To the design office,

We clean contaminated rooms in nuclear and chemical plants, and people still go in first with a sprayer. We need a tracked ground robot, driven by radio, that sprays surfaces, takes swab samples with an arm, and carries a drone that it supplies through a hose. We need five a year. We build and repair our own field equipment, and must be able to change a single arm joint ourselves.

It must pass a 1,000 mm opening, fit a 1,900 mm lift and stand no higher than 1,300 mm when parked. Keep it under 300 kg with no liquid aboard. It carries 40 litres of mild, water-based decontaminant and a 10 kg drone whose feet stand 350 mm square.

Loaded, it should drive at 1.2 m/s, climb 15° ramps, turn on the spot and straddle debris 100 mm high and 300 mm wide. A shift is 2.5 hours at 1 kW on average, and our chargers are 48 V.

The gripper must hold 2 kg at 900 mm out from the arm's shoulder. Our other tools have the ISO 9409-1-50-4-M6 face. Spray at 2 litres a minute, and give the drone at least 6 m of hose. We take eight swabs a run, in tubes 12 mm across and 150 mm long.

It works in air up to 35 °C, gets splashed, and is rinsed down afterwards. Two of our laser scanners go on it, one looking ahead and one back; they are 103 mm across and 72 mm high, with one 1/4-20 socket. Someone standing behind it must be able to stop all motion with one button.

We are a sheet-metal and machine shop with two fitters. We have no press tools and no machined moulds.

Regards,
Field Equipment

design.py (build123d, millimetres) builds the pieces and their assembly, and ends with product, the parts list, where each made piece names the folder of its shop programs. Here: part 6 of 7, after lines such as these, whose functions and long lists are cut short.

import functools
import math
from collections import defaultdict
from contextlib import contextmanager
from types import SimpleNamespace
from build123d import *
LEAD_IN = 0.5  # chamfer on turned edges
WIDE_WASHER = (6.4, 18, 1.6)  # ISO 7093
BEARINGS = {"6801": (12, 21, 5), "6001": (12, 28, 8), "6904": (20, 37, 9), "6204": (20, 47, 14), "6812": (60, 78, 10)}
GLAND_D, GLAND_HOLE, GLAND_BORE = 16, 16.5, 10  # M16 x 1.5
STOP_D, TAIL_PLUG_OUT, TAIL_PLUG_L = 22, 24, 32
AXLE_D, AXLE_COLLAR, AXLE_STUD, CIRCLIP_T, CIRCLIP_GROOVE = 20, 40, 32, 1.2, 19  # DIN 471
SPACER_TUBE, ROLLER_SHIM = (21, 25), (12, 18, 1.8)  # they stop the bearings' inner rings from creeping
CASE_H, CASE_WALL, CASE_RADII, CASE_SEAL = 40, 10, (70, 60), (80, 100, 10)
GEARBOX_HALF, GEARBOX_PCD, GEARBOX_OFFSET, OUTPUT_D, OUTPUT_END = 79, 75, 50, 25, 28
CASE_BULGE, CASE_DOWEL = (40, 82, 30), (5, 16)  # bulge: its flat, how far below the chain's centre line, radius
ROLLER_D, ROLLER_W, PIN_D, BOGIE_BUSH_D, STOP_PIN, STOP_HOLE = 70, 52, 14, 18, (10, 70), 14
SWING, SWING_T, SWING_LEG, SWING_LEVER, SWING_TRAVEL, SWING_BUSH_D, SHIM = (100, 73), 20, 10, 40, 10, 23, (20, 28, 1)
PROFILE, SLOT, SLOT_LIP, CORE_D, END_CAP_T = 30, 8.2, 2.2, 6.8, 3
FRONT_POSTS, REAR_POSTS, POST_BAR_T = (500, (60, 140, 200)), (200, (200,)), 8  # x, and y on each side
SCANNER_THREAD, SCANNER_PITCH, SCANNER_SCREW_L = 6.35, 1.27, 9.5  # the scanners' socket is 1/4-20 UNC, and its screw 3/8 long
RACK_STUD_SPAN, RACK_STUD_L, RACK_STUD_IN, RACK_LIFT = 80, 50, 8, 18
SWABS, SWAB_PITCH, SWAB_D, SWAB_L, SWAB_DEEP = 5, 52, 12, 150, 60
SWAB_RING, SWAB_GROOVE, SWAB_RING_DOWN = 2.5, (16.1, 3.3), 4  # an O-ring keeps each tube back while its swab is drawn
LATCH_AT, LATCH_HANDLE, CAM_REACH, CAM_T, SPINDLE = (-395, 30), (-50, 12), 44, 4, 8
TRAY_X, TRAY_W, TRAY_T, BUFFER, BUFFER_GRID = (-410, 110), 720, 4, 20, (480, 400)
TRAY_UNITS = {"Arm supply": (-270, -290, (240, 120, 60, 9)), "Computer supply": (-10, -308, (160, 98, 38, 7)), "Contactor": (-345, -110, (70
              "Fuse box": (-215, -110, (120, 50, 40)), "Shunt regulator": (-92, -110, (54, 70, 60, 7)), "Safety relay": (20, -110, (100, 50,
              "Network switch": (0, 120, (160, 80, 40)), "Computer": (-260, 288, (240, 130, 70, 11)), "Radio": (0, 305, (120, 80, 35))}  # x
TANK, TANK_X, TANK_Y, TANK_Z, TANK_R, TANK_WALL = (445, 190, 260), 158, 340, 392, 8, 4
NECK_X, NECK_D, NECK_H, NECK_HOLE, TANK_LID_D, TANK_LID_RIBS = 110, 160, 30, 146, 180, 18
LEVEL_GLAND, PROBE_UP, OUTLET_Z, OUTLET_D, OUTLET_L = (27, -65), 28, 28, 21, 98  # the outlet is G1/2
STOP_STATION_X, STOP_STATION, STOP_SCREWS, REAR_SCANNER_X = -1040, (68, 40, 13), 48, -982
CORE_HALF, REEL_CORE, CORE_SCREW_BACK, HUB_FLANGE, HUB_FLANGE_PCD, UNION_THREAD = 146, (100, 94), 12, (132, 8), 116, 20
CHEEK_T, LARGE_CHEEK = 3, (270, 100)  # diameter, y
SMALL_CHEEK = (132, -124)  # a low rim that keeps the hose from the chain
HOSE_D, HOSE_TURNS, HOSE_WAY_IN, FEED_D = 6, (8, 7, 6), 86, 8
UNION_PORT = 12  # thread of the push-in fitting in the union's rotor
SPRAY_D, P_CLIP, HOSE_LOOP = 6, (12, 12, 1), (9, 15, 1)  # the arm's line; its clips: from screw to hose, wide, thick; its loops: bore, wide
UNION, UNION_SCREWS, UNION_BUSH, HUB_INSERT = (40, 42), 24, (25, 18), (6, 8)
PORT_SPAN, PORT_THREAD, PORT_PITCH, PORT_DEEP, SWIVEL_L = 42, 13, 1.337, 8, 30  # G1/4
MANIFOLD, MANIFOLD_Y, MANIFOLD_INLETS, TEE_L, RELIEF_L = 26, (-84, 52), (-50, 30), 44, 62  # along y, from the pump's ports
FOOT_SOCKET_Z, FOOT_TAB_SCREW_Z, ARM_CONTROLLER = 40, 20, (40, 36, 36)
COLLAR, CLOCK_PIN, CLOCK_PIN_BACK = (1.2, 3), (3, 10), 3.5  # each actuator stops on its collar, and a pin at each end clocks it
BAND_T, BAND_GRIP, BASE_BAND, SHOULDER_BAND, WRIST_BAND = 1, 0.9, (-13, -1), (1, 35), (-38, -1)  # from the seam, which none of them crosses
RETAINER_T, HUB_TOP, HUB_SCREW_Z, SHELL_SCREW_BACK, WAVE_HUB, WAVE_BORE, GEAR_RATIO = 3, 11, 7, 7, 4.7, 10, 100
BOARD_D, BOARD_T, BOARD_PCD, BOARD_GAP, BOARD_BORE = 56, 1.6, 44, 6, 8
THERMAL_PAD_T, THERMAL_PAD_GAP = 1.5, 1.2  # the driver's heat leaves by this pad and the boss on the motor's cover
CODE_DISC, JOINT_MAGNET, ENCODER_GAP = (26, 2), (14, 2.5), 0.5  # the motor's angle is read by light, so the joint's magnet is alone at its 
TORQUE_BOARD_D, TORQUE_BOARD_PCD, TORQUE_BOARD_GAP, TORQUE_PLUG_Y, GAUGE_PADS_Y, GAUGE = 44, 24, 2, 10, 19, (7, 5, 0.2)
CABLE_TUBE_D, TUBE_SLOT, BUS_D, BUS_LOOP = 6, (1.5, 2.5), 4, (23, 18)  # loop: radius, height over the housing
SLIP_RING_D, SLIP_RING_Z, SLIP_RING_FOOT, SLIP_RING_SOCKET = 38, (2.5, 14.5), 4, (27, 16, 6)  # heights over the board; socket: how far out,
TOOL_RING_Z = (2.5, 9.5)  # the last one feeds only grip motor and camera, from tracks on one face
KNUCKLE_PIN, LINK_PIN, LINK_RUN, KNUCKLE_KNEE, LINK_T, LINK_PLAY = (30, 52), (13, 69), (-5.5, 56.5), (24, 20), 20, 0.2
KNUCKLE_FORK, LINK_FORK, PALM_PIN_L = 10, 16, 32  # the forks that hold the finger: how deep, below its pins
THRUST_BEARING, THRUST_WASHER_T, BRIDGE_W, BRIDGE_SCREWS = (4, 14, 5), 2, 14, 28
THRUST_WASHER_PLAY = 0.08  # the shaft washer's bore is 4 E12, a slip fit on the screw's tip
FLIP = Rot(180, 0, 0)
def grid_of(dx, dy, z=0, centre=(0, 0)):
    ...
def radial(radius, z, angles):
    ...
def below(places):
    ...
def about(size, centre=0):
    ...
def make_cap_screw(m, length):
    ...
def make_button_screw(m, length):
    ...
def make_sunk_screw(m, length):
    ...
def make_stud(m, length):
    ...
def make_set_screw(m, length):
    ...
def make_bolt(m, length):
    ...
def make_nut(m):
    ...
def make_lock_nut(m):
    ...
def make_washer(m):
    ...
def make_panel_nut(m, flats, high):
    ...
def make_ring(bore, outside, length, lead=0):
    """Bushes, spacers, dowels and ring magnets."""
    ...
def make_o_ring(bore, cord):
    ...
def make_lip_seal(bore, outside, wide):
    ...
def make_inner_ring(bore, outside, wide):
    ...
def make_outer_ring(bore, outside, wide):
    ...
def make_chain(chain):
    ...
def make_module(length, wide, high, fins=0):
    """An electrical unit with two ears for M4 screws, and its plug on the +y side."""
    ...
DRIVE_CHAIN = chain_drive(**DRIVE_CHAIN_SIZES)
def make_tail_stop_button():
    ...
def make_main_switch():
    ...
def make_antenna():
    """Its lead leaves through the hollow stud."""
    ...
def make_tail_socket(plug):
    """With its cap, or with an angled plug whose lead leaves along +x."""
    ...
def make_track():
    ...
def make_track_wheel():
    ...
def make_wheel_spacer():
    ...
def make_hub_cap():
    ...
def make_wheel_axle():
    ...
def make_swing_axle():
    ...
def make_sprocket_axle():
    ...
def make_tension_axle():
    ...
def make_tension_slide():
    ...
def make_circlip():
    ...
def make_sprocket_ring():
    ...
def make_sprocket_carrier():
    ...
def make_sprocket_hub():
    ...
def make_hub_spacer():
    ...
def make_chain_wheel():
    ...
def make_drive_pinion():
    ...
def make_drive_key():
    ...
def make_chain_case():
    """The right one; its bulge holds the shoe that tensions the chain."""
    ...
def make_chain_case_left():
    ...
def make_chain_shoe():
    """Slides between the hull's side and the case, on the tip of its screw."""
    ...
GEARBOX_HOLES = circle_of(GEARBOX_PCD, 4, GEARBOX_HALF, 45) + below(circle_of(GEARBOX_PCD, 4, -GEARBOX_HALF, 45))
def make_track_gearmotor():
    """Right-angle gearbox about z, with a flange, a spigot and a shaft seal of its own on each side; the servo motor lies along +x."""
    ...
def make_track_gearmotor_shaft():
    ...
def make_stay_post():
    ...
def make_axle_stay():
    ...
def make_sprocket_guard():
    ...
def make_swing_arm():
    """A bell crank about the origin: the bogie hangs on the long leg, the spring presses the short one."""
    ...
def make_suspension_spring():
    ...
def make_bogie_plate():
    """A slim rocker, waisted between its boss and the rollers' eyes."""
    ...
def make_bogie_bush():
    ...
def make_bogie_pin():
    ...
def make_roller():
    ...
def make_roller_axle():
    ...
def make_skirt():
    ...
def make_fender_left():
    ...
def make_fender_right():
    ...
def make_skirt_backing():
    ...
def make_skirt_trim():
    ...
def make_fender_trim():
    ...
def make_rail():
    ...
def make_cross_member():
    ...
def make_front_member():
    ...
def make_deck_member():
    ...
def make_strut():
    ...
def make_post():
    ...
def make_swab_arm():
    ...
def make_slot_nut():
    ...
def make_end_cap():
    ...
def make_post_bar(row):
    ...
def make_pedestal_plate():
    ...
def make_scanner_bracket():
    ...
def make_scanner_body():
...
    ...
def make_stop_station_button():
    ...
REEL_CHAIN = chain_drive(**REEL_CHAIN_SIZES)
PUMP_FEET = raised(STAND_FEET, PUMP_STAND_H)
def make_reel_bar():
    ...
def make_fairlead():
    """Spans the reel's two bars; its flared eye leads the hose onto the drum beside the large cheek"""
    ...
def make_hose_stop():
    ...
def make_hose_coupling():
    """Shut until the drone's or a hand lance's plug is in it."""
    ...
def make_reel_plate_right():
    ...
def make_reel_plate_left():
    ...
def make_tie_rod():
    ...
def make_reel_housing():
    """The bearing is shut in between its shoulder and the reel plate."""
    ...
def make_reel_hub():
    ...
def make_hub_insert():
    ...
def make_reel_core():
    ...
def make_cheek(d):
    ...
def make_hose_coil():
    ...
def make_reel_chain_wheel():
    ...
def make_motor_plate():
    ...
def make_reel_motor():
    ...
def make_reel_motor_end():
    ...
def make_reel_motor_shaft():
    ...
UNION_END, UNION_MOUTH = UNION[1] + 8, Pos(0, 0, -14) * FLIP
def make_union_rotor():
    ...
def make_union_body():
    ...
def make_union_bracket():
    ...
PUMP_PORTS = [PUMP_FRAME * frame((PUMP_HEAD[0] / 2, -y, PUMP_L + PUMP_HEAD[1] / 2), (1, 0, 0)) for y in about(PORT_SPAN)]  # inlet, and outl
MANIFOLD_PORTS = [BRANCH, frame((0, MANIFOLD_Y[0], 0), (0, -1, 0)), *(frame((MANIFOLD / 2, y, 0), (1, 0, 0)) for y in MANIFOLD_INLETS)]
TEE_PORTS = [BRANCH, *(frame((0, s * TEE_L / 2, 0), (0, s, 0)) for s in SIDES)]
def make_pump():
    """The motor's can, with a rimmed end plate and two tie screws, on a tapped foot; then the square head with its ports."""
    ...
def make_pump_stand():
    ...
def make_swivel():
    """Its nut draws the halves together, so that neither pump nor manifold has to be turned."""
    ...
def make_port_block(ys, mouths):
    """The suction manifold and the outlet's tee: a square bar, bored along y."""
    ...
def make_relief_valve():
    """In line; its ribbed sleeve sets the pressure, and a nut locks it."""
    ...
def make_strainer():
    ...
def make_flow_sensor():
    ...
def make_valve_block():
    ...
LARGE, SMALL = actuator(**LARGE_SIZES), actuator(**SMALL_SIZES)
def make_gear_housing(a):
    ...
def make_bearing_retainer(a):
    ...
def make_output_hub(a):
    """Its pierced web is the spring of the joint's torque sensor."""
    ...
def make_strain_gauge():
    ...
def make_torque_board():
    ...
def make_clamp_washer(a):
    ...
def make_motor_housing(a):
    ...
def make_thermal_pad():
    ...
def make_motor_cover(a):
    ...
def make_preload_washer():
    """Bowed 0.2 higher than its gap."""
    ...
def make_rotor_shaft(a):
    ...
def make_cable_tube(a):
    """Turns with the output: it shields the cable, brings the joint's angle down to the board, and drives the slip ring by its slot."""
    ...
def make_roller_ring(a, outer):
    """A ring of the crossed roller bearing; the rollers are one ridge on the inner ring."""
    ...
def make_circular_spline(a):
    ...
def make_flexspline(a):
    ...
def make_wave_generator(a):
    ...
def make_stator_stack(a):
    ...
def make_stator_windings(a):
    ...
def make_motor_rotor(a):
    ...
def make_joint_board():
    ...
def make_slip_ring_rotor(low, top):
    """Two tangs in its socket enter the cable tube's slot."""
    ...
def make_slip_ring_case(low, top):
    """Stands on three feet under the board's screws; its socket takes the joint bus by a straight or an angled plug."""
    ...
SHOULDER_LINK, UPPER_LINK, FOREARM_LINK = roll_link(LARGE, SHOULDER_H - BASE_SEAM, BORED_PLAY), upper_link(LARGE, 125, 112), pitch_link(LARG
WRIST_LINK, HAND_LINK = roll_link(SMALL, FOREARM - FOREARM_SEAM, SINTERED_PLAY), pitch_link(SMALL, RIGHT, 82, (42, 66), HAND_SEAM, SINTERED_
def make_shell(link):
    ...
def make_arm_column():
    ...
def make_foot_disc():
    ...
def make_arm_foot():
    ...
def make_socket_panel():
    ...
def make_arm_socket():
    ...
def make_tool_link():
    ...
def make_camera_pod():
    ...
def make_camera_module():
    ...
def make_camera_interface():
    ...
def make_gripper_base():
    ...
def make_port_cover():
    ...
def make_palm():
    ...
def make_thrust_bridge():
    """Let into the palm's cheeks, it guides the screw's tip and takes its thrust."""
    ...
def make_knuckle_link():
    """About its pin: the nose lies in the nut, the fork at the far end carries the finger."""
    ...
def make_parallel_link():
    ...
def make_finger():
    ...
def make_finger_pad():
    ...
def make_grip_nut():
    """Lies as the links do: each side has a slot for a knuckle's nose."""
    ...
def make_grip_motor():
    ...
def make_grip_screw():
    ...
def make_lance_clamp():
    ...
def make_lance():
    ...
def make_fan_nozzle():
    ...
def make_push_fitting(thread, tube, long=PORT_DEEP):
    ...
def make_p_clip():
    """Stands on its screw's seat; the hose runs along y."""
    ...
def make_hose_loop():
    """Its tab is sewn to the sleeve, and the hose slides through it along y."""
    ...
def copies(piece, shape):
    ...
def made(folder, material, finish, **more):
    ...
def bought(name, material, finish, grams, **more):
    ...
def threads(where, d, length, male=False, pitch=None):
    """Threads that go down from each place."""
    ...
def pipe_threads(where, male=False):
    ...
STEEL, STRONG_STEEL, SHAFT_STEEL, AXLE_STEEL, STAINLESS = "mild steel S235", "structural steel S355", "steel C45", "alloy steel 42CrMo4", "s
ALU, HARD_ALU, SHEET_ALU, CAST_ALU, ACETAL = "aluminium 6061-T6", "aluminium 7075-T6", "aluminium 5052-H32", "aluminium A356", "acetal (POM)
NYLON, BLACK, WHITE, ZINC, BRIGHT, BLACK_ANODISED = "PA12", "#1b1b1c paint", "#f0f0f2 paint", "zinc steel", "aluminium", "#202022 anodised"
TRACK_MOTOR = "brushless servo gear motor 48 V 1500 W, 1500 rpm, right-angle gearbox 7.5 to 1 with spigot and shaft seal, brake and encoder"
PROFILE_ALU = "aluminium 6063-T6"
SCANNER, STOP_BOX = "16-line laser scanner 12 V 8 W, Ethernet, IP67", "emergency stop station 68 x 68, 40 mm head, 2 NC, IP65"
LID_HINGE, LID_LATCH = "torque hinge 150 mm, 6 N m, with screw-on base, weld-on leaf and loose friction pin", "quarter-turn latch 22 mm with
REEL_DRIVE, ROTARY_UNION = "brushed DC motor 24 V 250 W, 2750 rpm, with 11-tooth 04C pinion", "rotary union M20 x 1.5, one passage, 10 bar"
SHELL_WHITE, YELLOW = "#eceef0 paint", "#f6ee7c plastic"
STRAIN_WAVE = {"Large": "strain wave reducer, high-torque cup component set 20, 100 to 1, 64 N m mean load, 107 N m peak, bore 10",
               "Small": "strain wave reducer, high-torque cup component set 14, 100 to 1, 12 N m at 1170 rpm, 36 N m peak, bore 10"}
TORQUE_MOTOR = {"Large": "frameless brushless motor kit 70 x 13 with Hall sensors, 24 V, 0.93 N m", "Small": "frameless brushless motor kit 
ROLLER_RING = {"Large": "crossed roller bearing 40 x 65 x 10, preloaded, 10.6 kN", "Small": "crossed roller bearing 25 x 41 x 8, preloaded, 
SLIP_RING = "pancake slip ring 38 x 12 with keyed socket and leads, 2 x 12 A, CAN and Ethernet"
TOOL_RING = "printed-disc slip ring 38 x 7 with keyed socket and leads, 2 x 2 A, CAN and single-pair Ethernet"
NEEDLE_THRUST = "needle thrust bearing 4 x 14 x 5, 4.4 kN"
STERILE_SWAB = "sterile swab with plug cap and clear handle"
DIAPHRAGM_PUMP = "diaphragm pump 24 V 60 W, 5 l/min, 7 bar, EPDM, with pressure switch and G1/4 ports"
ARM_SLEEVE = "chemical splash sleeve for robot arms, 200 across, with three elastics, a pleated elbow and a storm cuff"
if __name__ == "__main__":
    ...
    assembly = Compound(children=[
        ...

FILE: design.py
        *copies("Tail stop button", make_tail_stop_button()),  # Tail stop button
        *copies("Main switch", make_main_switch()),  # Main switch
        *copies("Charge socket", make_tail_socket(False)),  # Charge socket
        *copies("Tail connector", make_tail_socket(True)),  # Tail connector
        *copies("Panel nut", make_panel_nut(STOP_D, 28, 5)),  # Panel nut
        *copies("Antenna", make_antenna()),  # Antenna
        *copies("Track", make_track()),  # Track
        *copies("Track wheel", make_track_wheel()),  # Track wheel
        *copies("Wheel spacer", make_wheel_spacer()),  # Wheel spacer
        *copies("Hub spacer", make_hub_spacer()),  # Hub spacer
        *copies("Roller shim", make_ring(ROLLER_SHIM[0] + 0.1, *ROLLER_SHIM[1:])),  # Roller shim
        *copies("Hub cap", make_hub_cap()),  # Hub cap
        *copies("Wheel axle", make_wheel_axle()),  # Wheel axle
        *copies("Swing axle", make_swing_axle()),  # Swing axle
        *copies("Sprocket axle", make_sprocket_axle()),  # Sprocket axle
        *copies("Tension axle", make_tension_axle()),  # Tension axle
        *copies("Tension slide", make_tension_slide()),  # Tension slide
        *copies("Shim", make_ring(*SHIM)),  # Shim
        *copies("Circlip", make_circlip()),  # Circlip
        *copies("Sprocket ring", make_sprocket_ring()),  # Sprocket ring
        *copies("Sprocket carrier", make_sprocket_carrier()),  # Sprocket carrier
        *copies("Sprocket hub", make_sprocket_hub()),  # Sprocket hub
        *copies("Chain wheel", make_chain_wheel()),  # Chain wheel
        *copies("Drive pinion", make_drive_pinion()),  # Drive pinion
        *copies("Drive key", make_drive_key()),  # Drive key
        *copies("Drive chain", make_chain(DRIVE_CHAIN)),  # Drive chain
        *copies("Chain case", make_chain_case()),  # Chain case
        *copies("Chain case left", make_chain_case_left()),  # Chain case left
        *copies("Chain shoe", make_chain_shoe()),  # Chain shoe
        *copies("Case dowel", make_ring(0, *CASE_DOWEL, 0.5)),  # Case dowel
        *copies("Hub seal", make_lip_seal(*CASE_SEAL)),  # Hub seal
        *copies("Track gearmotor", make_track_gearmotor()),  # Track gearmotor
        *copies("Track gearmotor shaft", make_track_gearmotor_shaft()),  # Track gearmotor shaft
        *copies("Stay post", make_stay_post()),  # Stay post
        *copies("Axle stay", make_axle_stay()),  # Axle stay
        *copies("Sprocket guard", make_sprocket_guard()),  # Sprocket guard
        *copies("Swing arm", make_swing_arm()),  # Swing arm
        *copies("Swing bush", make_ring(AXLE_D, SWING_BUSH_D, SWING_T, 0.3)),  # Swing bush
        *copies("Suspension spring", make_suspension_spring()),  # Suspension spring
        *copies("Bogie plate", make_bogie_plate()),  # Bogie plate
        *copies("Bogie bush", make_bogie_bush()),  # Bogie bush
        *copies("Bogie pin", make_bogie_pin()),  # Bogie pin
        *copies("Bogie stop pin", make_ring(0, *STOP_PIN, 0.5)),  # Bogie stop pin
        *copies("Roller", make_roller()),  # Roller
        *copies("Roller axle", make_roller_axle()),  # Roller axle
        *copies("Skirt", make_skirt()),  # Skirt
        *copies("Fender left", make_fender_left()),  # Fender left
        *copies("Fender right", make_fender_right()),  # Fender right
        *copies("Skirt backing", make_skirt_backing()),  # Skirt backing
        *copies("Skirt trim", make_skirt_trim()),  # Skirt trim
        *copies("Fender trim", make_fender_trim()),  # Fender trim
        *copies("Rail", make_rail()),  # Rail
        *copies("Cross member", make_cross_member()),  # Cross member
        *copies("Front member", make_front_member()),  # Front member
        *copies("Deck member", make_deck_member()),  # Deck member
        *copies("Strut", make_strut()),  # Strut
        *copies("Post", make_post()),  # Post
        *copies("Swab arm", make_swab_arm()),  # Swab arm
        *copies("Slot nut", make_slot_nut()),  # Slot nut
        *copies("End cap", make_end_cap()),  # End cap
        *copies("Front post bar", make_post_bar(FRONT_POSTS)),  # Front post bar
        *copies("Rear post bar", make_post_bar(REAR_POSTS)),  # Rear post bar
        *copies("Pedestal plate", make_pedestal_plate()),  # Pedestal plate
        *copies("Scanner bracket", make_scanner_bracket()),  # Scanner bracket
        *copies("Scanner body", make_scanner_body()),  # Scanner body
        *copies("Scanner window", make_scanner_window()),  # Scanner window
        *copies("Scanner screw", make_button_screw(SCANNER_THREAD, SCANNER_SCREW_L)),  # Scanner screw
        *copies("Swab plate", make_swab_plate()),  # Swab plate
        *copies("Swab rack", make_swab_rack()),  # Swab rack
        *copies("Swab ring", make_o_ring(SWAB_D, SWAB_RING)),  # Swab ring
        *copies("Swab tube", make_swab_tube()),  # Swab tube
        *copies("Swab", make_swab()),  # Swab
        *copies("Swab tip", make_swab_tip()),  # Swab tip
        *copies("Box shell", make_box_shell()),  # Box shell
        *copies("Box back", make_box_end(0)),  # Box back
        *copies("Box front", make_box_end(1)),  # Box front
        *copies("Lid", make_lid()),  # Lid
        *copies("Lid gasket", make_lid_gasket()),  # Lid gasket
        *copies("Hinge base", make_hinge_base()),  # Hinge base
        *copies("Hinge leaf", make_hinge_leaf()),  # Hinge leaf
        *copies("Latch housing", make_latch_housing()),  # Latch housing
        *copies("Latch handle", make_latch_handle()),  # Latch handle
        *copies("Latch cam", make_latch_cam()),  # Latch cam
        *copies("Access panel", make_access_panel()),  # Access panel
        *copies("Stay lug", make_stay_lug()),  # Stay lug
        *copies("Panel gasket", make_panel_gasket()),  # Panel gasket
        *copies("Clinch nut", make_clinch_nut()),  # Clinch nut
        *copies("Tray", make_tray()),  # Tray
        *copies("Rubber buffer", make_buffer()),  # Rubber buffer
        *copies("Arm supply", make_module(*TRAY_UNITS["Arm supply"][2])),  # Arm supply
        *copies("Computer supply", make_module(*TRAY_UNITS["Computer supply"][2])),  # Computer supply
        *copies("Contactor", make_module(*TRAY_UNITS["Contactor"][2])),  # Contactor
        *copies("Fuse box", make_module(*TRAY_UNITS["Fuse box"][2])),  # Fuse box
        *copies("Shunt regulator", make_module(*TRAY_UNITS["Shunt regulator"][2])),  # Shunt regulator
        *copies("Safety relay", make_module(*TRAY_UNITS["Safety relay"][2])),  # Safety relay
        *copies("Reel driver", make_module(*TRAY_UNITS["Reel driver"][2])),  # Reel driver
        *copies("Network switch", make_module(*TRAY_UNITS["Network switch"][2])),  # Network switch
        *copies("Computer", make_module(*TRAY_UNITS["Computer"][2])),  # Computer
        *copies("Radio", make_module(*TRAY_UNITS["Radio"][2])),  # Radio
        *copies("Valve board", make_valve_board()),  # Valve board
        *copies("Tank", make_tank()),  # Tank
        *copies("Neck ring", make_neck_ring()),  # Neck ring
        *copies("Tank lid", make_tank_lid()),  # Tank lid
        *copies("Tank lid with gland", make_tank_lid(gland=True)),  # Tank lid with gland
        *copies("Tank valve", make_tank_valve()),  # Tank valve
        *copies("Tank valve nut", make_panel_nut(OUTLET_D, 27, 7)),  # Tank valve nut
        *copies("Level probe", make_ring(0, GLAND_BORE, TANK[2] + 10, 1)),  # Level probe
        *copies("Tank saddle", make_tank_saddle()),  # Tank saddle
        *copies("Saddle mat", make_saddle_mat()),  # Saddle mat
        *copies("Fender anchor", make_fender_anchor()),  # Fender anchor
        *copies("Hose clip", make_hose_clip()),  # Hose clip
        *copies("Strap anchor", make_strap_anchor()),  # Strap anchor
        *copies("Strap", make_strap()),  # Strap
        *copies("Cam buckle", make_cam_buckle()),  # Cam buckle
        *copies("Pivot fork", make_pivot_half(PROFILE)),  # Pivot fork
        *copies("Pivot eye", make_pivot_half(PROFILE - 5)),  # Pivot eye
        *copies("Pivot sleeve", make_ring(8.2, 14, PROFILE - 10, LEAD_IN)),  # Pivot sleeve
        *copies("Deck", make_deck()),  # Deck
        *copies("Deck bracket", make_deck_bracket()),  # Deck bracket
        *copies("Tail plate", make_tail_plate()),  # Tail plate
        *copies("Stop station base", make_stop_station_base()),  # Stop station base
        *copies("Stop station cover", make_stop_station_cover()),  # Stop station cover
        *copies("Stop station button", make_stop_station_button()),  # Stop station button
        *copies("Motor plate", make_motor_plate()),  # Motor plate
        *copies("Reel motor", make_reel_motor()),  # Reel motor
        *copies("Reel motor end", make_reel_motor_end()),  # Reel motor end
        *copies("Reel motor shaft", make_reel_motor_shaft()),  # Reel motor shaft
        *copies("Reel chain", make_chain(REEL_CHAIN)),  # Reel chain
        *copies("Reel chain wheel", make_reel_chain_wheel()),  # Reel chain wheel
        *copies("Reel bar", make_reel_bar()),  # Reel bar
        *copies("Reel plate right", make_reel_plate_right()),  # Reel plate right
        *copies("Reel plate left", make_reel_plate_left()),  # Reel plate left
        *copies("Tie rod", make_tie_rod()),  # Tie rod
        *copies("Reel housing", make_reel_housing()),  # Reel housing
        *copies("Wide washer", make_ring(*WIDE_WASHER)),  # Wide washer
        *copies("Bearing 6812 inner ring", make_inner_ring(*BEARINGS["6812"])),  # Bearing 6812 inner ring
        *copies("Bearing 6812 outer ring", make_outer_ring(*BEARINGS["6812"])),  # Bearing 6812 outer ring
        *copies("Reel hub", make_reel_hub()),  # Reel hub
        *copies("Hub insert", make_hub_insert()),  # Hub insert
        *copies("Reel core", make_reel_core()),  # Reel core
        *copies("Large cheek", make_cheek(LARGE_CHEEK[0])),  # Large cheek
        *copies("Small cheek", make_cheek(SMALL_CHEEK[0])),  # Small cheek
        *copies("Hose coil", make_hose_coil()),  # Hose coil
        *copies("Fairlead", make_fairlead()),  # Fairlead
        *copies("Hose stop", make_hose_stop()),  # Hose stop
        *copies("Hose coupling", make_hose_coupling()),  # Hose coupling
        *copies("Union bush", make_ring(UNION_THREAD, *UNION_BUSH)),  # Union bush
        *copies("Union rotor", make_union_rotor()),  # Union rotor
        *copies("Union body", make_union_body()),  # Union body
        *copies("Union bracket", make_union_bracket()),  # Union bracket
        *copies("Reel fitting", make_push_fitting(UNION_PORT, HOSE_D)),  # Reel fitting
        *copies("Pump", make_pump()),  # Pump
        *copies("Pump stand", make_pump_stand()),  # Pump stand
        *copies("Swivel", make_swivel()),  # Swivel
        *copies("Suction manifold", make_port_block(MANIFOLD_Y, MANIFOLD_PORTS)),  # Suction manifold
        *copies("Outlet tee", make_port_block(about(TEE_L), TEE_PORTS)),  # Outlet tee
        *copies("Relief valve", make_relief_valve()),  # Relief valve

        *copies("Suction fitting", make_push_fitting(PORT_THREAD, 12)),  # Suction fitting
        *copies("Outlet fitting", make_push_fitting(PORT_THREAD, 10)),  # Outlet fitting
        *copies("Bypass fitting", make_push_fitting(PORT_THREAD, SPRAY_D)),  # Bypass fitting
        *copies("Strainer", make_strainer()),  # Strainer
        *copies("Flow sensor", make_flow_sensor()),  # Flow sensor
        *copies("Valve block", make_valve_block()),  # Valve block
        *copies("Arm foot", make_arm_foot()),  # Arm foot
        *copies("Foot disc", make_foot_disc()),  # Foot disc
        *copies("Socket panel", make_socket_panel()),  # Socket panel
        *copies("Arm socket", make_arm_socket()),  # Arm socket
        *copies("Arm controller", make_module(*ARM_CONTROLLER)),  # Arm controller
        *copies("Arm column", make_arm_column()),  # Arm column
        *copies("Shoulder shell", make_shell(SHOULDER_LINK)),  # Shoulder shell
        *copies("Upper arm", make_shell(UPPER_LINK)),  # Upper arm
        *copies("Forearm shell", make_shell(FOREARM_LINK)),  # Forearm shell
        *copies("Wrist shell", make_shell(WRIST_LINK)),  # Wrist shell
        *copies("Hand shell", make_shell(HAND_LINK)),  # Hand shell
        *copies("Clocking pin", make_ring(0, *CLOCK_PIN, 0.3)),  # Clocking pin
        *copies("Base band", make_ring(2 * LARGE.shell - BAND_GRIP, 2 * (LARGE.shell + BAND_T), BASE_BAND[1] - BASE_BAND[0])),  # Base band
        *copies("Shoulder band", make_ring(2 * LARGE.shell - BAND_GRIP, 2 * (LARGE.shell + BAND_T), SHOULDER_BAND[1] - SHOULDER_BAND[0])),  # Shoulder band
        *copies("Wrist band", make_ring(2 * SMALL.shell - BAND_GRIP, 2 * (SMALL.shell + BAND_T), WRIST_BAND[1] - WRIST_BAND[0])),  # Wrist band
        *copies("Tool link", make_tool_link()),  # Tool link
        *copies("Camera pod", make_camera_pod()),  # Camera pod
        *copies("Camera module", make_camera_module()),  # Camera module
        *copies("Camera interface", make_camera_interface()),  # Camera interface
        *copies("Large gear housing", make_gear_housing(LARGE)),  # Large gear housing
        *copies("Large bearing retainer", make_bearing_retainer(LARGE)),  # Large bearing retainer
        *copies("Large output hub", make_output_hub(LARGE)),  # Large output hub
        *copies("Large clamp washer", make_clamp_washer(LARGE)),  # Large clamp washer
        *copies("Large motor housing", make_motor_housing(LARGE)),  # Large motor housing
        *copies("Large motor cover", make_motor_cover(LARGE)),  # Large motor cover
        *copies("Large rotor shaft", make_rotor_shaft(LARGE)),  # Large rotor shaft
        *copies("Large cable tube", make_cable_tube(LARGE)),  # Large cable tube
        *copies("Large roller bearing outer ring", make_roller_ring(LARGE, True)),  # Large roller bearing outer ring
        *copies("Large roller bearing inner ring", make_roller_ring(LARGE, False)),  # Large roller bearing inner ring
        *copies("Large circular spline", make_circular_spline(LARGE)),  # Large circular spline
        *copies("Large flexspline", make_flexspline(LARGE)),  # Large flexspline
        *copies("Large wave generator", make_wave_generator(LARGE)),  # Large wave generator
        *copies("Large stator", make_stator_stack(LARGE)),  # Large stator
        *copies("Large windings", make_stator_windings(LARGE)),  # Large windings
        *copies("Large rotor", make_motor_rotor(LARGE)),  # Large rotor
        *copies("Large output seal", make_lip_seal(LARGE.collar, LARGE.ring[1] - 4, RETAINER_T - 0.5)),  # Large output seal
        *copies("Small gear housing", make_gear_housing(SMALL)),  # Small gear housing
        *copies("Small bearing retainer", make_bearing_retainer(SMALL)),  # Small bearing retainer
        *copies("Small output hub", make_output_hub(SMALL)),  # Small output hub
        *copies("Small clamp washer", make_clamp_washer(SMALL)),  # Small clamp washer
        *copies("Small motor housing", make_motor_housing(SMALL)),  # Small motor housing
        *copies("Small motor cover", make_motor_cover(SMALL)),  # Small motor cover
        *copies("Small rotor shaft", make_rotor_shaft(SMALL)),  # Small rotor shaft
        *copies("Small cable tube", make_cable_tube(SMALL)),  # Small cable tube
        *copies("Small roller bearing outer ring", make_roller_ring(SMALL, True)),  # Small roller bearing outer ring
        *copies("Small roller bearing inner ring", make_roller_ring(SMALL, False)),  # Small roller bearing inner ring
        *copies("Small circular spline", make_circular_spline(SMALL)),  # Small circular spline
        *copies("Small flexspline", make_flexspline(SMALL)),  # Small flexspline
        *copies("Small wave generator", make_wave_generator(SMALL)),  # Small wave generator
        *copies("Small stator", make_stator_stack(SMALL)),  # Small stator
        *copies("Small windings", make_stator_windings(SMALL)),  # Small windings
        *copies("Small rotor", make_motor_rotor(SMALL)),  # Small rotor
        *copies("Small output seal", make_lip_seal(SMALL.collar, SMALL.ring[1] - 4, RETAINER_T - 0.5)),  # Small output seal
        *copies("Preload washer", make_preload_washer()),  # Preload washer
        *copies("Motor code disc", make_ring(BEARINGS["6801"][0] + 0.05, *CODE_DISC)),  # Motor code disc
        *copies("Joint encoder magnet", make_ring(CABLE_TUBE_D + 0.05, *JOINT_MAGNET)),  # Joint encoder magnet
        *copies("Board spacer", make_ring(3.2, 5, BOARD_GAP)),  # Board spacer
        *copies("Thermal pad", make_thermal_pad()),  # Thermal pad
        *copies("Joint board", make_joint_board()),  # Joint board
        *copies("Torque board", make_torque_board()),  # Torque board
        *copies("Board washer", make_ring(3.2, 6, TORQUE_BOARD_GAP)),  # Board washer
        *copies("Strain gauge", make_strain_gauge()),  # Strain gauge
        *copies("Slip ring case", make_slip_ring_case(*SLIP_RING_Z)),  # Slip ring case
        *copies("Slip ring rotor", make_slip_ring_rotor(*SLIP_RING_Z)),  # Slip ring rotor
        *copies("Tool slip ring case", make_slip_ring_case(*TOOL_RING_Z)),  # Tool slip ring case
        *copies("Tool slip ring rotor", make_slip_ring_rotor(*TOOL_RING_Z)),  # Tool slip ring rotor
        *copies("Gripper base", make_gripper_base()),  # Gripper base
        *copies("Palm", make_palm()),  # Palm
        *copies("Thrust bridge", make_thrust_bridge()),  # Thrust bridge
        *copies("Thrust bearing washer", make_ring(THRUST_BEARING[0] + THRUST_WASHER_PLAY, THRUST_BEARING[1], THRUST_WASHER_T)),  # Thrust bearing washer
        *copies("Thrust bearing cage", make_ring(THRUST_BEARING[0] + 0.2, THRUST_BEARING[1], THRUST_BEARING[2] - THRUST_WASHER_T)),  # Thrust bearing cage
        *copies("Knuckle link", make_knuckle_link()),  # Knuckle link
        *copies("Parallel link", make_parallel_link()),  # Parallel link
        *copies("Finger", make_finger()),  # Finger
        *copies("Finger pad", make_finger_pad()),  # Finger pad
        *copies("Flange dowel", make_ring(0, 6, 12, 0.5)),  # Flange dowel
        *copies("Finger pin", make_ring(0, 4, LINK_T, 0.4)),  # Finger pin
        *copies("Palm pin", make_ring(0, 4, PALM_PIN_L, 0.4)),  # Palm pin
        *copies("Port cover", make_port_cover()),  # Port cover
        *copies("Grip nut", make_grip_nut()),  # Grip nut
        *copies("Grip motor", make_grip_motor()),  # Grip motor
        *copies("Grip screw", make_grip_screw()),  # Grip screw
        *copies("Lance clamp", make_lance_clamp()),  # Lance clamp
        *copies("Lance", make_lance()),  # Lance
        *copies("Fan nozzle", make_fan_nozzle()),  # Fan nozzle
        *copies("Push fitting", make_push_fitting(6, SPRAY_D, 6)),  # Push fitting
        *copies("P-clip", make_p_clip()),  # P-clip
        *copies("Hose loop", make_hose_loop()),  # Hose loop
        *copies("Bolt M6x16", make_bolt(6, 16)),  # Bolt M6x16
        *copies("Bolt M6x75", make_bolt(6, 75)),  # Bolt M6x75
        *copies("Bolt M8x110", make_bolt(8, 110)),  # Bolt M8x110
        *copies("Bolt M10x65", make_bolt(10, 65)),  # Bolt M10x65
        *copies("Button screw M3x8", make_button_screw(3, 8)),  # Button screw M3x8
        *copies("Button screw M3x12", make_button_screw(3, 12)),  # Button screw M3x12
        *copies("Button screw M4x8", make_button_screw(4, 8)),  # Button screw M4x8
        *copies("Button screw M4x10", make_button_screw(4, 10)),  # Button screw M4x10
        *copies("Button screw M4x12", make_button_screw(4, 12)),  # Button screw M4x12
        *copies("Button screw M5x10", make_button_screw(5, 10)),  # Button screw M5x10
        *copies("Button screw M5x12", make_button_screw(5, 12)),  # Button screw M5x12
        *copies("Button screw M5x14", make_button_screw(5, 14)),  # Button screw M5x14
        *copies("Button screw M5x16", make_button_screw(5, 16)),  # Button screw M5x16
        *copies("Button screw M5x20", make_button_screw(5, 20)),  # Button screw M5x20
        *copies("Button screw M6x8", make_button_screw(6, 8)),  # Button screw M6x8
        *copies("Button screw M6x10", make_button_screw(6, 10)),  # Button screw M6x10
        *copies("Button screw M6x12", make_button_screw(6, 12)),  # Button screw M6x12
        *copies("Button screw M6x14", make_button_screw(6, 14)),  # Button screw M6x14
        *copies("Button screw M6x16", make_button_screw(6, 16)),  # Button screw M6x16
        *copies("Button screw M8x12", make_button_screw(8, 12)),  # Button screw M8x12
        *copies("Button screw M8x20", make_button_screw(8, 20)),  # Button screw M8x20
        *copies("Button screw M8x30", make_button_screw(8, 30)),  # Button screw M8x30
        *copies("Button screw M8x40", make_button_screw(8, 40)),  # Button screw M8x40
        *copies("Button screw M8x45", make_button_screw(8, 45)),  # Button screw M8x45
        *copies("Cap screw M3x10", make_cap_screw(3, 10)),  # Cap screw M3x10
        *copies("Cap screw M3x12 class 12.9", make_cap_screw(3, 12)),  # Cap screw M3x12 class 12.9
        *copies("Cap screw M3x16", make_cap_screw(3, 16)),  # Cap screw M3x16
        *copies("Cap screw M3x25", make_cap_screw(3, 25)),  # Cap screw M3x25
        *copies("Cap screw M3x40", make_cap_screw(3, 40)),  # Cap screw M3x40
        *copies("Cap screw M3x50", make_cap_screw(3, 50)),  # Cap screw M3x50
        *copies("Cap screw M4x8", make_cap_screw(4, 8)),  # Cap screw M4x8
        *copies("Cap screw M4x12", make_cap_screw(4, 12)),  # Cap screw M4x12
        *copies("Cap screw M4x12 class 12.9", make_cap_screw(4, 12)),  # Cap screw M4x12 class 12.9
        *copies("Cap screw M5x14 class 12.9", make_cap_screw(5, 14)),  # Cap screw M5x14 class 12.9
        *copies("Cap screw M5x16", make_cap_screw(5, 16)),  # Cap screw M5x16
        *copies("Cap screw M5x45", make_cap_screw(5, 45)),  # Cap screw M5x45
        *copies("Cap screw M6x12", make_cap_screw(6, 12)),  # Cap screw M6x12
        *copies("Cap screw M6x14", make_cap_screw(6, 14)),  # Cap screw M6x14
        *copies("Cap screw M6x16", make_cap_screw(6, 16)),  # Cap screw M6x16
        *copies("Cap screw M6x30", make_cap_screw(6, 30)),  # Cap screw M6x30
        *copies("Cap screw M6x35", make_cap_screw(6, 35)),  # Cap screw M6x35
        *copies("Cap screw M6x40", make_cap_screw(6, 40)),  # Cap screw M6x40
        *copies("Cap screw M8x12", make_cap_screw(8, 12)),  # Cap screw M8x12
        *copies("Cap screw M8x25", make_cap_screw(8, 25)),  # Cap screw M8x25
        *copies("Cap screw M8x50", make_cap_screw(8, 50)),  # Cap screw M8x50
        *copies("Lock nut M5", make_lock_nut(5)),  # Lock nut M5
        *copies("Lock nut M6", make_lock_nut(6)),  # Lock nut M6
        *copies("Lock nut M8", make_lock_nut(8)),  # Lock nut M8
        *copies("Lock nut M16", make_lock_nut(16)),  # Lock nut M16
        *copies("Nut M8", make_nut(8)),  # Nut M8
        *copies("Nut M6", make_nut(6)),  # Nut M6
        *copies("Set screw M3x4", make_set_screw(3, 4)),  # Set screw M3x4
        *copies("Set screw M4x6", make_set_screw(4, 6)),  # Set screw M4x6
        *copies("Set screw M6x10", make_set_screw(6, 10)),  # Set screw M6x10
        *copies("Stud M6x50", make_stud(6, RACK_STUD_L)),  # Stud M6x50
        *copies("Set screw M8x50", make_set_screw(8, 50)),  # Set screw M8x50
        *copies("Sunk screw M3x8", make_sunk_screw(3, 8)),  # Sunk screw M3x8
        *copies("Sunk screw M3x12", make_sunk_screw(3, 12)),  # Sunk screw M3x12
        *copies("Sunk screw M4x10", make_sunk_screw(4, 10)),  # Sunk screw M4x10
        *copies("Sunk screw M4x14", make_sunk_screw(4, 14)),  # Sunk screw M4x14
        *copies("Sunk screw M8x20", make_sunk_screw(8, 20)),  # Sunk screw M8x20
        *copies("Sunk screw M8x25", make_sunk_screw(8, 25)),  # Sunk screw M8x25
        *copies("Sunk screw M8x50", make_sunk_screw(8, 50)),  # Sunk screw M8x50
        *copies("Washer M5", make_washer(5)),  # Washer M5
        *copies("Washer M6", make_washer(6)),  # Washer M6
        *copies("Washer M8", make_washer(8)),  # Washer M8
        *copies("Washer M16", make_washer(16)),  # Washer M16
    ])

    product = {
        "name": "Tracked decontamination ground robot",
        "yearly": 5,
        "pieces": {
            "Upper sleeve": bought(ARM_SLEEVE, "fabric", YELLOW, 50, flexible=True),
            "Elbow sleeve": bought(ARM_SLEEVE, "fabric", YELLOW, 70, flexible=True),
            "Wrist sleeve": bought(ARM_SLEEVE, "fabric", YELLOW, 40, flexible=True),
            "Storm cuff": bought(ARM_SLEEVE, "fabric", YELLOW, 8, flexible=True),
            "Cable gland": bought("cable gland M16 x 1.5, IP68, with an insert for one lead of 5 to 10 mm or for two thinner ones", "PA6", "black plastic", 8, threads=threads([Pos()], GLAND_D, 8, True, 1.5)),
            "Gland nut": bought("lock nut M16 x 1.5", "PA6", "black plastic", 2, threads=threads([Pos(0, 0, 5)], GLAND_D, 5, pitch=1.5)),
            "Bearing 6204 inner ring": {"bought": "BEARING 6204"},
            "Bearing 6204 outer ring": {"bought": "BEARING 6204"},
            "Bearing 6904 inner ring": bought("ball bearing 6904-2RS, 20 x 37 x 9", "bearing steel", "steel", 13),
            "Bearing 6904 outer ring": bought("ball bearing 6904-2RS, 20 x 37 x 9", "bearing steel", "steel", 24),
            "Bearing 6001 inner ring": {"bought": "BEARING 6001"},
            "Bearing 6001 outer ring": {"bought": "BEARING 6001"},
            "Bearing 6801 inner ring": {"bought": "BEARING 6801"},
            "Bearing 6801 outer ring": {"bought": "BEARING 6801"},
            "Hull tub": made("hull_tub", STEEL, WHITE),
            "Hull side": made("hull_side", STRONG_STEEL, BLACK),
            "Nose pad": made("nose_pad", STRONG_STEEL, BLACK),
            "Swing pad": made("swing_pad", STRONG_STEEL, BLACK),
            "Rail lug": made("rail_lug", STRONG_STEEL, BLACK),
            "Hull top": made("hull_top", STEEL, BLACK),
            "Hatch": made("hatch", SHEET_ALU, BLACK),
            "Hatch gasket": made("hatch_gasket", "foam", "black rubber"),
            "Gasket spacer": bought("spacer ring 5.3 x 8 x 2", STAINLESS, "stainless steel", 0.4),
            "Battery bar": made("battery_bar", STEEL, WHITE),
            "Driver bar": made("driver_bar", STEEL, WHITE),
            "Jack block": made("jack_block", STEEL, BLACK),
            "Spring seat": made("spring_seat", STRONG_STEEL, BLACK),
            "Skirt post": made("skirt_post", STEEL, BLACK),
            "Battery": bought("lithium battery pack 48 V 60 Ah with BMS protection, thermistor and fuse", "steel case", "blue paint", 26000),
            "Track driver": bought("brushless servo driver 48 V 40 A, 100 A peak, CAN, brake output", "aluminium", BLACK_ANODISED, 800),
            "Power unit": bought("chassis controller with CAN, 2.4 GHz receiver, 48 V 200 A contactor, and electronic fuses that the key switch resets", "aluminium", "grey paint", 1100),
            "Headlamp": bought("LED work lamp 48 V 10 W, IP67, with a gasket on its back", "aluminium", BLACK, 220, threads=threads(below(grid_of(0, 40)), 6, 12)),
            "Tail stop button": bought("emergency stop button 22 mm, 40 mm head, 2 NC, IP67", "PA6", "red plastic", 45, threads=threads([Pos()], STOP_D, 14, True, 1)),
            "Main switch": bought("key switch M22, 48 V 6 A, maintained, IP67", "zinc", "nickel", 60, threads=threads([Pos()], STOP_D, 14, True, 1)),
            "Charge socket": bought("panel socket M22 with screw cap, 2 poles, 60 V 30 A, IP67", "PA6", "black plastic", 30, threads=threads([Pos()], STOP_D, 14, True, 1)),
            "Tail connector": bought("panel socket M22 with keyed angled plug, 2 x 30 A and 4 signals, IP67", "PA6", "black plastic", 55, threads=threads([Pos()], STOP_D, 14, True, 1)),
            "Panel nut": bought("panel nut M22 x 1", "PA6", "black plastic", 3, threads=threads([Pos(0, 0, 5)], STOP_D, 5, pitch=1)),
            "Antenna": bought("puck antenna 2.4 and 5 GHz, M22 stud, IP67, with coaxial lead and SMA plug", "ABS", "black plastic", 45, threads=threads([Pos()], STOP_D, 14, True, 1)),
            "Track": bought("rubber track belt 150 x 60 x 37, steel cord, endless", "rubber", "#2a2927 rubber", 8000),
            "Track wheel": made("track_wheel", ALU, BLACK_ANODISED),
            "Wheel spacer": made("wheel_spacer", ALU, BRIGHT),
            "Hub spacer": made("hub_spacer", ALU, BRIGHT),
            "Roller shim": bought("shim ring 12 x 18 x 1.8, steel, DIN 988", "steel", "steel", 2),
            "Hub cap": made("hub_cap", ALU, "#34363c paint"),
            "Wheel axle": made("wheel_axle", AXLE_STEEL, ZINC),
            "Swing axle": made("swing_axle", AXLE_STEEL, ZINC),
            "Sprocket axle": made("sprocket_axle", AXLE_STEEL, ZINC),
            "Tension axle": made("tension_axle", STRONG_STEEL, ZINC),
            "Tension slide": made("tension_slide", STRONG_STEEL, ZINC),
            "Shim": bought("shim ring 20 x 28 x 1, steel, DIN 988", "steel", "steel", 2.4),
            "Circlip": bought("shaft circlip DIN 471 20 x 1.2, groove 19 x 1.3", "spring steel", "blackened spring steel", 1.3, flexible=True),
            "Sprocket ring": made("sprocket_ring", STRONG_STEEL, BLACK),
            "Sprocket carrier": made("sprocket_carrier", STEEL, BLACK),
            "Sprocket hub": made("sprocket_hub", SHAFT_STEEL, ZINC),
            "Chain wheel": bought("plate sprocket 08B-1, 25 teeth, bore 54, 6 holes", "steel C45", "steel", 300),
            "Drive pinion": bought("sprocket 08B-1, 20 teeth, bore 25, keyway and set screw", "steel C45", "steel", 440, threads=threads(radial(OUTPUT_D / 2 + 12, 8, [180]), 6, 12)),
            "Drive key": bought("parallel key DIN6885 A 8 x 7 x 25, steel C45", "steel C45", "steel", 10),
            "Drive chain": bought("roller chain 08B-1, simplex, 54 pitches", "steel", "grey steel", 480),
            "Chain case": made("chain_case", ALU, BLACK_ANODISED),
            "Chain case left": made("chain_case_left", ALU, BLACK_ANODISED),
            "Chain shoe": made("chain_shoe", ACETAL, "black plastic"),
            "Case dowel": {"bought": "ISO2338 5x16"},
            "Hub seal": bought("rotary shaft seal 80 x 100 x 10, type A, nbr", "rubber", "black rubber", 50),
            "Track gearmotor": bought(TRACK_MOTOR, "aluminium", "dark grey paint", 10500, threads=threads(GEARBOX_HOLES, 8, 16)),
            "Track gearmotor shaft": bought(TRACK_MOTOR, "steel", "steel", 750),
            "Stay post": made("stay_post", SHAFT_STEEL, ZINC),
            "Axle stay": made("axle_stay", STEEL, BLACK),
            "Sprocket guard": made("sprocket_guard", STEEL, WHITE),
            "Swing arm": made("swing_arm", STRONG_STEEL, BLACK),
            "Swing bush": bought("wrapped plain bush 20 x 23 x 20, PTFE lined", "bronze", "bronze", 15),
            "Suspension spring": made("suspension_spring", "spring steel", BLACK),
            "Bogie plate": made("bogie_plate", STEEL, BLACK),
            "Bogie bush": made("bogie_bush", "phosphor bronze", "bronze"),
            "Bogie pin": made("bogie_pin", STAINLESS, "stainless steel"),
            "Bogie stop pin": bought("hardened dowel pin 10 x 70, ISO 8734, 60 HRC", "bearing steel 100Cr6", "ground steel", 43),
            "Roller": made("roller", ALU, BLACK_ANODISED),
            "Roller axle": made("roller_axle", STAINLESS, "stainless steel"),
            "Skirt": made("skirt", STEEL, BLACK),
            "Fender left": made("fender_left", STEEL, BLACK),
            "Fender right": made("fender_right", STEEL, BLACK),
            "Skirt backing": made("skirt_backing", STEEL, BLACK),
            "Skirt trim": bought("clip-on edge trim 9 x 7 for 3 mm sheet, 960 long", "PVC", "#e0342a plastic", 60, flexible=True),
            "Fender trim": bought("clip-on edge trim 9 x 7 for 3 mm sheet, 210 long", "PVC", "#e0342a plastic", 13, flexible=True),
            "Rail": made("rail", PROFILE_ALU, BRIGHT),
            "Cross member": made("cross_member", PROFILE_ALU, BRIGHT),
            "Front member": made("front_member", PROFILE_ALU, BRIGHT),
            "Deck member": made("deck_member", PROFILE_ALU, BRIGHT),
            "Strut": made("strut", PROFILE_ALU, BRIGHT),
            "Post": made("post", PROFILE_ALU, BRIGHT),
            "Swab arm": made("swab_arm", PROFILE_ALU, BRIGHT),
            "Slot nut": bought("hammer nut for profile 30, slot 8, M6, steel", "steel", ZINC, 3.2, threads=threads([Pos(0, 0, 1.6)], 6, 5.8)),
            "End cap": bought("end cap for profile 30 x 30, with barbed peg", "PA6", "black plastic", 3),
            "Front post bar": made("front_post_bar", ALU, BRIGHT),
            "Rear post bar": made("rear_post_bar", ALU, BRIGHT),
            "Pedestal plate": made("pedestal_plate", ALU, BLACK),
            "Scanner bracket": made("scanner_bracket", SHEET_ALU, BRIGHT),
            "Scanner body": bought(SCANNER, "aluminium", BRIGHT, 790, threads=threads([FLIP], SCANNER_THREAD, 9, pitch=SCANNER_PITCH)),
            "Scanner window": bought(SCANNER, "PC", "#12384a plastic", 40),
            "Scanner screw": bought("button head socket screw 1/4-20 UNC x 3/8, ASME B18.3, with thread lock", STAINLESS, "stainless steel", 3.5,
                                    threads=threads([Pos()], SCANNER_THREAD, SCANNER_SCREW_L, True, SCANNER_PITCH)),
            "Swab plate": made("swab_plate", SHEET_ALU, BRIGHT),
            "Swab rack": made("swab_rack", NYLON, "#2b2c30 plastic"),
            "Swab ring": {"bought": "ORING 12x2.5"},
            "Swab tube": bought("swab transport tube 12 x 150", "PP", "white plastic", 5),
            "Swab": bought(STERILE_SWAB, "PP", "#e0342a plastic", 4),
            "Swab tip": bought(STERILE_SWAB, "PP", "clear", 2),
            "Box shell": made("box_shell", SHEET_ALU, BLACK),
            "Box back": made("box_back", SHEET_ALU, BLACK),
            "Box front": made("box_front", SHEET_ALU, BLACK),
            "Lid": made("lid", SHEET_ALU, BLACK),
            "Lid gasket": made("lid_gasket", "foam", "black rubber"),
            "Hinge base": bought(LID_HINGE, "aluminium", BLACK, 50, threads=threads(HINGE_SCREWS, 4, 8)),
            "Hinge leaf": bought(LID_HINGE, "aluminium", BLACK, 28),
            "Latch housing": bought(LID_LATCH, "zinc", BLACK, 35, threads=threads([Pos()], STOP_D, 18, True, 1)),
            "Latch handle": bought(LID_LATCH, "PA6-GF30", "black plastic", 30, threads=threads([Pos(0, 0, CAM_TOP - CAM_T) * FLIP], 5, 12)),
            "Latch cam": bought("latch cam 44 long, 8 square, with ramps", STAINLESS, "stainless steel", 28),
            "Access panel": made("access_panel", SHEET_ALU, BLACK),
            "Stay lug": made("stay_lug", SHEET_ALU, BLACK),
            "Panel gasket": made("panel_gasket", "foam", "black rubber"),
            "Clinch nut": {"bought": "CLINCH M4"},
            "Tray": made("tray", SHEET_ALU, BRIGHT),
            "Rubber buffer": bought("anti-vibration mount 25 x 20, M6 female at both ends", "steel and rubber", "black rubber", 22, threads=threads([FLIP, Pos(0, 0, BUFFER)], 6, 7)),
            "Arm supply": bought("DC converter 48 V to 24 V, 42 A, 1000 W", "aluminium", BRIGHT, 1900),
            "Computer supply": bought("DC converter 48 V to 12 V, 12.5 A, 150 W", "aluminium", BRIGHT, 650),
            "Contactor": bought("DC contactor 24 V 60 A, 12 V coil", "PA6", "black plastic", 250),
            "Fuse box": bought("fuse box 58 V, 8 ways, with blade fuses of 5 to 30 A", "PA6", "black plastic", 200),
            "Shunt regulator": bought("shunt regulator for a 24 V supply, with braking resistor, clamps at 27 V, 300 W peak", "aluminium", BLACK_ANODISED, 260),
            "Safety relay": bought("two-channel safety relay 12 V, 3 contacts", "PA6", "yellow plastic", 200),
            "Reel driver": bought("brushed motor driver 24 V 30 A, CAN", "aluminium", BLACK_ANODISED, 220),
            "Network switch": bought("Ethernet switch 12 V 6 W, 8 ports with power out", "steel", "grey paint", 450),
            "Computer": bought("fanless computer 12 V 65 W, CAN and Ethernet", "aluminium", BLACK_ANODISED, 2200),
            "Radio": bought("wireless router 12 V 8 W", "aluminium", "grey paint", 300),
            "Valve board": made("valve_board", "FR4", "green"),
            "Tank": made("tank", "HDPE", "#eef0f4 plastic"),
            "Neck ring": bought("spin-weld tank neck 160", "HDPE", "black plastic", 140, threads=threads([Pos(0, 0, NECK_H)], NECK_D, NECK_H - 4, True, 6)),
            "Tank lid": bought("ribbed tank lid 160, vented, with EPDM seal", "PP", "#2b2c30 plastic", 165, threads=threads([Pos(0, 0, NECK_H)], NECK_D, NECK_H - 6, pitch=6)),
            "Tank lid with gland": bought("ribbed tank lid 160 with breather gland and EPDM seal", "PP", "#2b2c30 plastic", 170, threads=threads([Pos(0, 0, NECK_H)], NECK_D, NECK_H - 6, pitch=6)),
            "Tank valve": bought("ball valve G1/2 with tank connector, EPDM washer and 13 mm hose tail", "stainless steel 316", "stainless steel", 260, threads=threads([Pos()], OUTLET_D, 14, True, 1.814)),
            "Tank valve nut": bought("back nut G1/2", "stainless steel 316", "stainless steel", 16, threads=threads([Pos(0, 0, 7)], OUTLET_D, 7, pitch=1.814)),
            "Level probe": bought("level probe 10 x 270, 3.3 V, analogue", "stainless steel 316", "stainless steel", 70),
            "Tank saddle": made("tank_saddle", NYLON, "#232325 plastic"),
            "Saddle mat": made("saddle_mat", "rubber EPDM", "black rubber"),
            "Fender anchor": made("fender_anchor", STAINLESS, "stainless steel"),
            "Hose clip": bought("worm drive hose clip 12 to 22, 9 wide", STAINLESS, "stainless steel", 14),
            "Strap anchor": made("strap_anchor", STAINLESS, "stainless steel"),
            "Strap": bought("lashing strap 28 mm with two sewn loops", "webbing", "#1c74c8 plastic", 30, flexible=True),
            "Cam buckle": bought("cam buckle clip for 28 mm webbing", "zinc", ZINC, 60),
            "Pivot fork": bought("pivot joint for profile 30, outer half", "aluminium A380", BRIGHT, 22),
            "Pivot eye": bought("pivot joint for profile 30, inner half", "aluminium A380", BRIGHT, 22),
            "Pivot sleeve": made("pivot_sleeve", STAINLESS, "stainless steel"),
            "Deck": made("deck", SHEET_ALU, "#2c2d31 paint"),
            "Deck bracket": made("deck_bracket", SHEET_ALU, BLACK),
            "Tail plate": made("tail_plate", SHEET_ALU, BRIGHT),
            "Stop station base": bought(STOP_BOX, "PC", "#b9cfdc plastic", 100, threads=threads(below(grid_of(0, STOP_SCREWS)), 4, 10)),
            "Stop station cover": bought(STOP_BOX, "PC", "#f4d928 plastic", 35),
            "Stop station button": bought(STOP_BOX, "PA6", "#e0342a plastic", 35),
            "Motor plate": made("motor_plate", SHEET_ALU, BRIGHT),
            "Reel motor": bought(REEL_DRIVE, "steel", BLACK, 1750),
            "Reel motor end": bought(REEL_DRIVE, "aluminium", BRIGHT, 150),
            "Reel motor shaft": bought(REEL_DRIVE, "steel", "steel", 70),
            "Reel chain": bought("roller chain 04C-1, simplex, 110 pitches", "steel", "grey steel", 100),
            "Reel chain wheel": bought("plate sprocket 04C-1, 80 teeth, 4 holes", "steel C45", "blackened steel", 360),
            "Reel bar": made("reel_bar", ALU, BLACK_ANODISED),
            "Reel plate right": made("reel_plate_right", SHEET_ALU, BRIGHT),
            "Reel plate left": made("reel_plate_left", SHEET_ALU, BRIGHT),
            "Tie rod": made("tie_rod", ALU, BLACK_ANODISED),
            "Reel housing": made("reel_housing", ACETAL, "#232325 plastic"),
            "Wide washer": bought("wide washer 6.4 x 18 x 1.6, ISO 7093", STAINLESS, "stainless steel", 2.8),
            "Bearing 6812 inner ring": bought("ball bearing 6812-2RS, 60 x 78 x 10", "bearing steel", "steel", 35),
            "Bearing 6812 outer ring": bought("ball bearing 6812-2RS, 60 x 78 x 10", "bearing steel", "blackened steel", 70),
            "Reel hub": made("reel_hub", NYLON, "#232325 plastic"),
            "Hub insert": {"bought": "INSERT M5x8"},
            "Reel core": made("reel_core", ALU, BLACK),
            "Large cheek": made("large_cheek", SHEET_ALU, BLACK),
            "Small cheek": made("small_cheek", SHEET_ALU, BLACK),
            "Hose coil": bought("spray hose line 6 x 4, polyether polyurethane, 10 bar, 8 m", "TPU", "#1668b4 plastic", 150, flexible=True),
            "Fairlead": made("fairlead", NYLON, "#232325 plastic"),
            "Hose stop": bought("clamp-on hose stop for 6 mm tube", "rubber EPDM", "black rubber", 26),
            "Hose coupling": bought("self-sealing quick coupling, 5 bore, for 6 mm tube, EPDM", "stainless steel 316", "stainless steel", 48),
            "Union bush": bought("bond-in threaded bush M20 x 1.5, 25 x 18, knurled", "stainless steel 316", "stainless steel", 25, threads=threads([Pos(0, 0, UNION_BUSH[1])], UNION_THREAD, UNION_BUSH[1], pitch=1.5)),
            "Union rotor": bought(ROTARY_UNION, "stainless steel 316", "stainless steel", 80, threads=threads([Pos()], UNION_THREAD, 14, True, 1.5) + threads([UNION_MOUTH], UNION_PORT, 11, pitch=1.5)),
            "Union body": bought(ROTARY_UNION, "stainless steel 316", "stainless steel", 340, threads=threads(grid_of(0, UNION_SCREWS, UNION_END), 4, 8)),
            "Union bracket": made("union_bracket", STAINLESS, "stainless steel"),
            "Reel fitting": bought("push-in fitting M12 x 1.5 for 6 mm tube, with EPDM seal", "stainless steel 316", "stainless steel", 20, threads=threads([Pos()], UNION_PORT, PORT_DEEP, True, 1.5)),
            "Pump": bought(DIAPHRAGM_PUMP, "steel", "#8f9163 paint", 1550, threads=threads(below(PUMP_FEET), 6, 15) + pipe_threads(PUMP_PORTS)),
            "Pump stand": made("pump_stand", STEEL, BLACK),
            "Swivel": bought("swivel union G1/4, male at both ends, with EPDM seals", "stainless steel 316", "stainless steel", 62, threads=pipe_threads([Pos(), Pos(0, 0, SWIVEL_L) * FLIP], True)),
            "Suction manifold": bought("manifold bar, 4 x G1/4", "stainless steel 316", "stainless steel", 590, threads=pipe_threads(MANIFOLD_PORTS)),
            "Outlet tee": bought("bar tee, 3 x G1/4", "stainless steel 316", "stainless steel", 185, threads=pipe_threads(TEE_PORTS)),
            "Relief valve": bought("in-line relief valve G1/4, set to 8 bar, with 6 mm push-in outlet, EPDM", "stainless steel 316", "stainless steel", 130, threads=pipe_threads([Pos()], True)),
            "Suction fitting": bought("push-in fitting G1/4 for 12 mm tube, with EPDM seal", "stainless steel 316", "stainless steel", 24, threads=pipe_threads([Pos()], True)),
            "Outlet fitting": bought("push-in fitting G1/4 for 10 mm tube, with EPDM seal", "stainless steel 316", "stainless steel", 24, threads=pipe_threads([Pos()], True)),
            "Bypass fitting": bought("push-in fitting G1/4 for 6 mm tube, with EPDM seal", "stainless steel 316", "stainless steel", 24, threads=pipe_threads([Pos()], True)),
            "Strainer": bought("line strainer, 50 mesh, 13 mm hose tail and 12 mm push-in outlet, with bracket", "PP", "black plastic", 70),
            "Flow sensor": bought("turbine flow sensor 3.3 V, 0.3 to 6 l/min", "PP", "#163a5c plastic", 55),
            "Valve block": bought("twin solenoid valve 24 V 2 x 5 W, normally shut, EPDM", "stainless steel 316", "stainless steel", 380),
            "Arm foot": made("arm_foot", ALU, "#1445b0 paint"),
            "Foot disc": made("foot_disc", ALU, BLACK_ANODISED),
            "Socket panel": made("socket_panel", NYLON, "#1445b0 paint"),
            "Arm socket": bought("circular connector M10, 6 poles, 24 V 10 A, keyed, with plug", "brass", "nickel", 45, threads=threads([Pos()], 10, 16, True)),
            "Arm controller": bought("embedded arm controller 24 V, Ethernet and joint bus", "aluminium", BLACK_ANODISED, 110),
            "Arm column": made("arm_column", ALU, SHELL_WHITE),
            "Shoulder shell": made("shoulder_shell", CAST_ALU, SHELL_WHITE),
            "Upper arm": made("upper_arm", CAST_ALU, SHELL_WHITE),
            "Forearm shell": made("forearm_shell", CAST_ALU, SHELL_WHITE),
            "Wrist shell": made("wrist_shell", NYLON, SHELL_WHITE),
            "Hand shell": made("hand_shell", NYLON, SHELL_WHITE),
            "Clocking pin": {"bought": "ISO2338 3x10"},
            "Base band": made("base_band", "silicone", "#e2e4e6 plastic"),
            "Shoulder band": made("shoulder_band", "silicone", "#e2e4e6 plastic"),
            "Wrist band": made("wrist_band", "silicone", "#e2e4e6 plastic"),
            "Tool link": made("tool_link", ALU, SHELL_WHITE),
            "Camera pod": made("camera_pod", NYLON, SHELL_WHITE),
            "Camera module": bought("colour and depth camera module 5 V 1.5 W, USB", "glass", "black plastic", 20),
            "Camera interface": bought("camera interface 24 V 3 W, USB to Ethernet, with 5 V output", "aluminium", BLACK_ANODISED, 12),
            "Large gear housing": made("large_gear_housing", ALU, BRIGHT),
            "Large bearing retainer": made("large_bearing_retainer", ALU, BRIGHT),
            "Large output hub": made("large_output_hub", HARD_ALU, BRIGHT),
            "Large clamp washer": made("large_clamp_washer", HARD_ALU, BRIGHT),
            "Large motor housing": made("large_motor_housing", ALU, BRIGHT),
            "Large motor cover": made("large_motor_cover", ALU, BRIGHT),
            "Large rotor shaft": made("large_rotor_shaft", HARD_ALU, BRIGHT),
            "Large cable tube": made("large_cable_tube", STAINLESS, "stainless steel"),
            "Large roller bearing outer ring": bought(ROLLER_RING["Large"], "bearing steel", "ground steel", 92.7),
            "Large roller bearing inner ring": bought(ROLLER_RING["Large"], "bearing steel", "ground steel", 67.3),
            "Large circular spline": bought(STRAIN_WAVE["Large"], "cast iron", "grey steel", 130),
            "Large flexspline": bought(STRAIN_WAVE["Large"], "alloy steel", "bright steel", 56),
            "Large wave generator": bought(STRAIN_WAVE["Large"], "bearing steel", "bright steel", 84, threads=threads(LARGE.wave_screws, 3, 4)),

            "Large stator": bought(TORQUE_MOTOR["Large"], "laminated silicon steel", "steel", 89.2),
            "Large windings": bought(TORQUE_MOTOR["Large"], "copper, potted", "copper", 102.9),
            "Large rotor": bought(TORQUE_MOTOR["Large"], "steel ring with neodymium magnets", "nickel", 71.6),
            "Large output seal": bought("rotary shaft seal 46 x 61 x 2.5, slim, nbr", "rubber", "black rubber", 3),
            "Small gear housing": made("small_gear_housing", ALU, BRIGHT),
            "Small bearing retainer": made("small_bearing_retainer", ALU, BRIGHT),
            "Small output hub": made("small_output_hub", HARD_ALU, BRIGHT),
            "Small clamp washer": made("small_clamp_washer", HARD_ALU, BRIGHT),
            "Small motor housing": made("small_motor_housing", ALU, BRIGHT),
            "Small motor cover": made("small_motor_cover", ALU, BRIGHT),
            "Small rotor shaft": made("small_rotor_shaft", HARD_ALU, BRIGHT),
            "Small cable tube": made("small_cable_tube", STAINLESS, "stainless steel"),
            "Small roller bearing outer ring": bought(ROLLER_RING["Small"], "bearing steel", "ground steel", 29),
            "Small roller bearing inner ring": bought(ROLLER_RING["Small"], "bearing steel", "ground steel", 21),
            "Small circular spline": bought(STRAIN_WAVE["Small"], "cast iron", "grey steel", 45),
            "Small flexspline": bought(STRAIN_WAVE["Small"], "alloy steel", "bright steel", 18),
            "Small wave generator": bought(STRAIN_WAVE["Small"], "bearing steel", "bright steel", 27, threads=threads(SMALL.wave_screws, 3, 4)),
            "Small stator": bought(TORQUE_MOTOR["Small"], "laminated silicon steel", "steel", 39.6),
            "Small windings": bought(TORQUE_MOTOR["Small"], "copper, potted", "copper", 43),
            "Small rotor": bought(TORQUE_MOTOR["Small"], "steel ring with neodymium magnets", "nickel", 32.5),
            "Small output seal": bought("rotary shaft seal 31 x 37 x 2.5, slim, nbr", "rubber", "black rubber", 1),
            "Preload washer": bought("bowed spring washer 16.5 x 20.6 x 0.25, 1.6 high when free", "spring steel", "blackened spring steel", 0.2, flexible=True),
            "Motor code disc": bought("reflective code disc 26 x 12 x 2, 577 lines, 212 an inch at radius 11", "aluminium", BRIGHT, 2.2),
            "Joint encoder magnet": bought("encoder ring magnet 14 x 6 x 2.5, magnetised across", "neodymium", "nickel", 2.4),
            "Board spacer": bought(f"spacer sleeve 3.2 x 5 x {BOARD_GAP}, nylon", "PA6", "white plastic", 0.1),
            "Thermal pad": bought(f"thermal pad {THERMAL_PAD_T} mm, 5 W/m K, soft insulating gap filler, adhesive on one face, cut to shape", "silicone", "grey rubber", 0.7),
            "Joint board": made("joint_board", "FR4", "green"),
            "Torque board": made("torque_board", "FR4", "green"),
            "Board washer": bought("spacer ring 3.2 x 6 x 2, nylon", "PA6", "white plastic", 0.05),
            "Strain gauge": bought("foil strain gauge 7 x 5, shear pair, half bridge, 1000 ohm", "polyimide", "#c8862a plastic", 0.02),
            "Slip ring case": bought(SLIP_RING, "PBT", "black plastic", 12),  # with its brushes, socket and leads
            "Slip ring rotor": bought(SLIP_RING, "brass and epoxy", "gold", 34),  # brass tracks on both faces are a third of its volume
            "Tool slip ring case": bought(TOOL_RING, "PBT", "black plastic", 10),
            "Tool slip ring rotor": bought(TOOL_RING, "FR4 and copper", "gold", 10),
            "Gripper base": made("gripper_base", ALU, BLACK_ANODISED),
            "Palm": made("palm", ALU, BLACK_ANODISED),
            "Thrust bridge": made("thrust_bridge", HARD_ALU, BLACK_ANODISED),
            "Thrust bearing washer": bought(NEEDLE_THRUST, "bearing steel", "ground steel", 2.2),
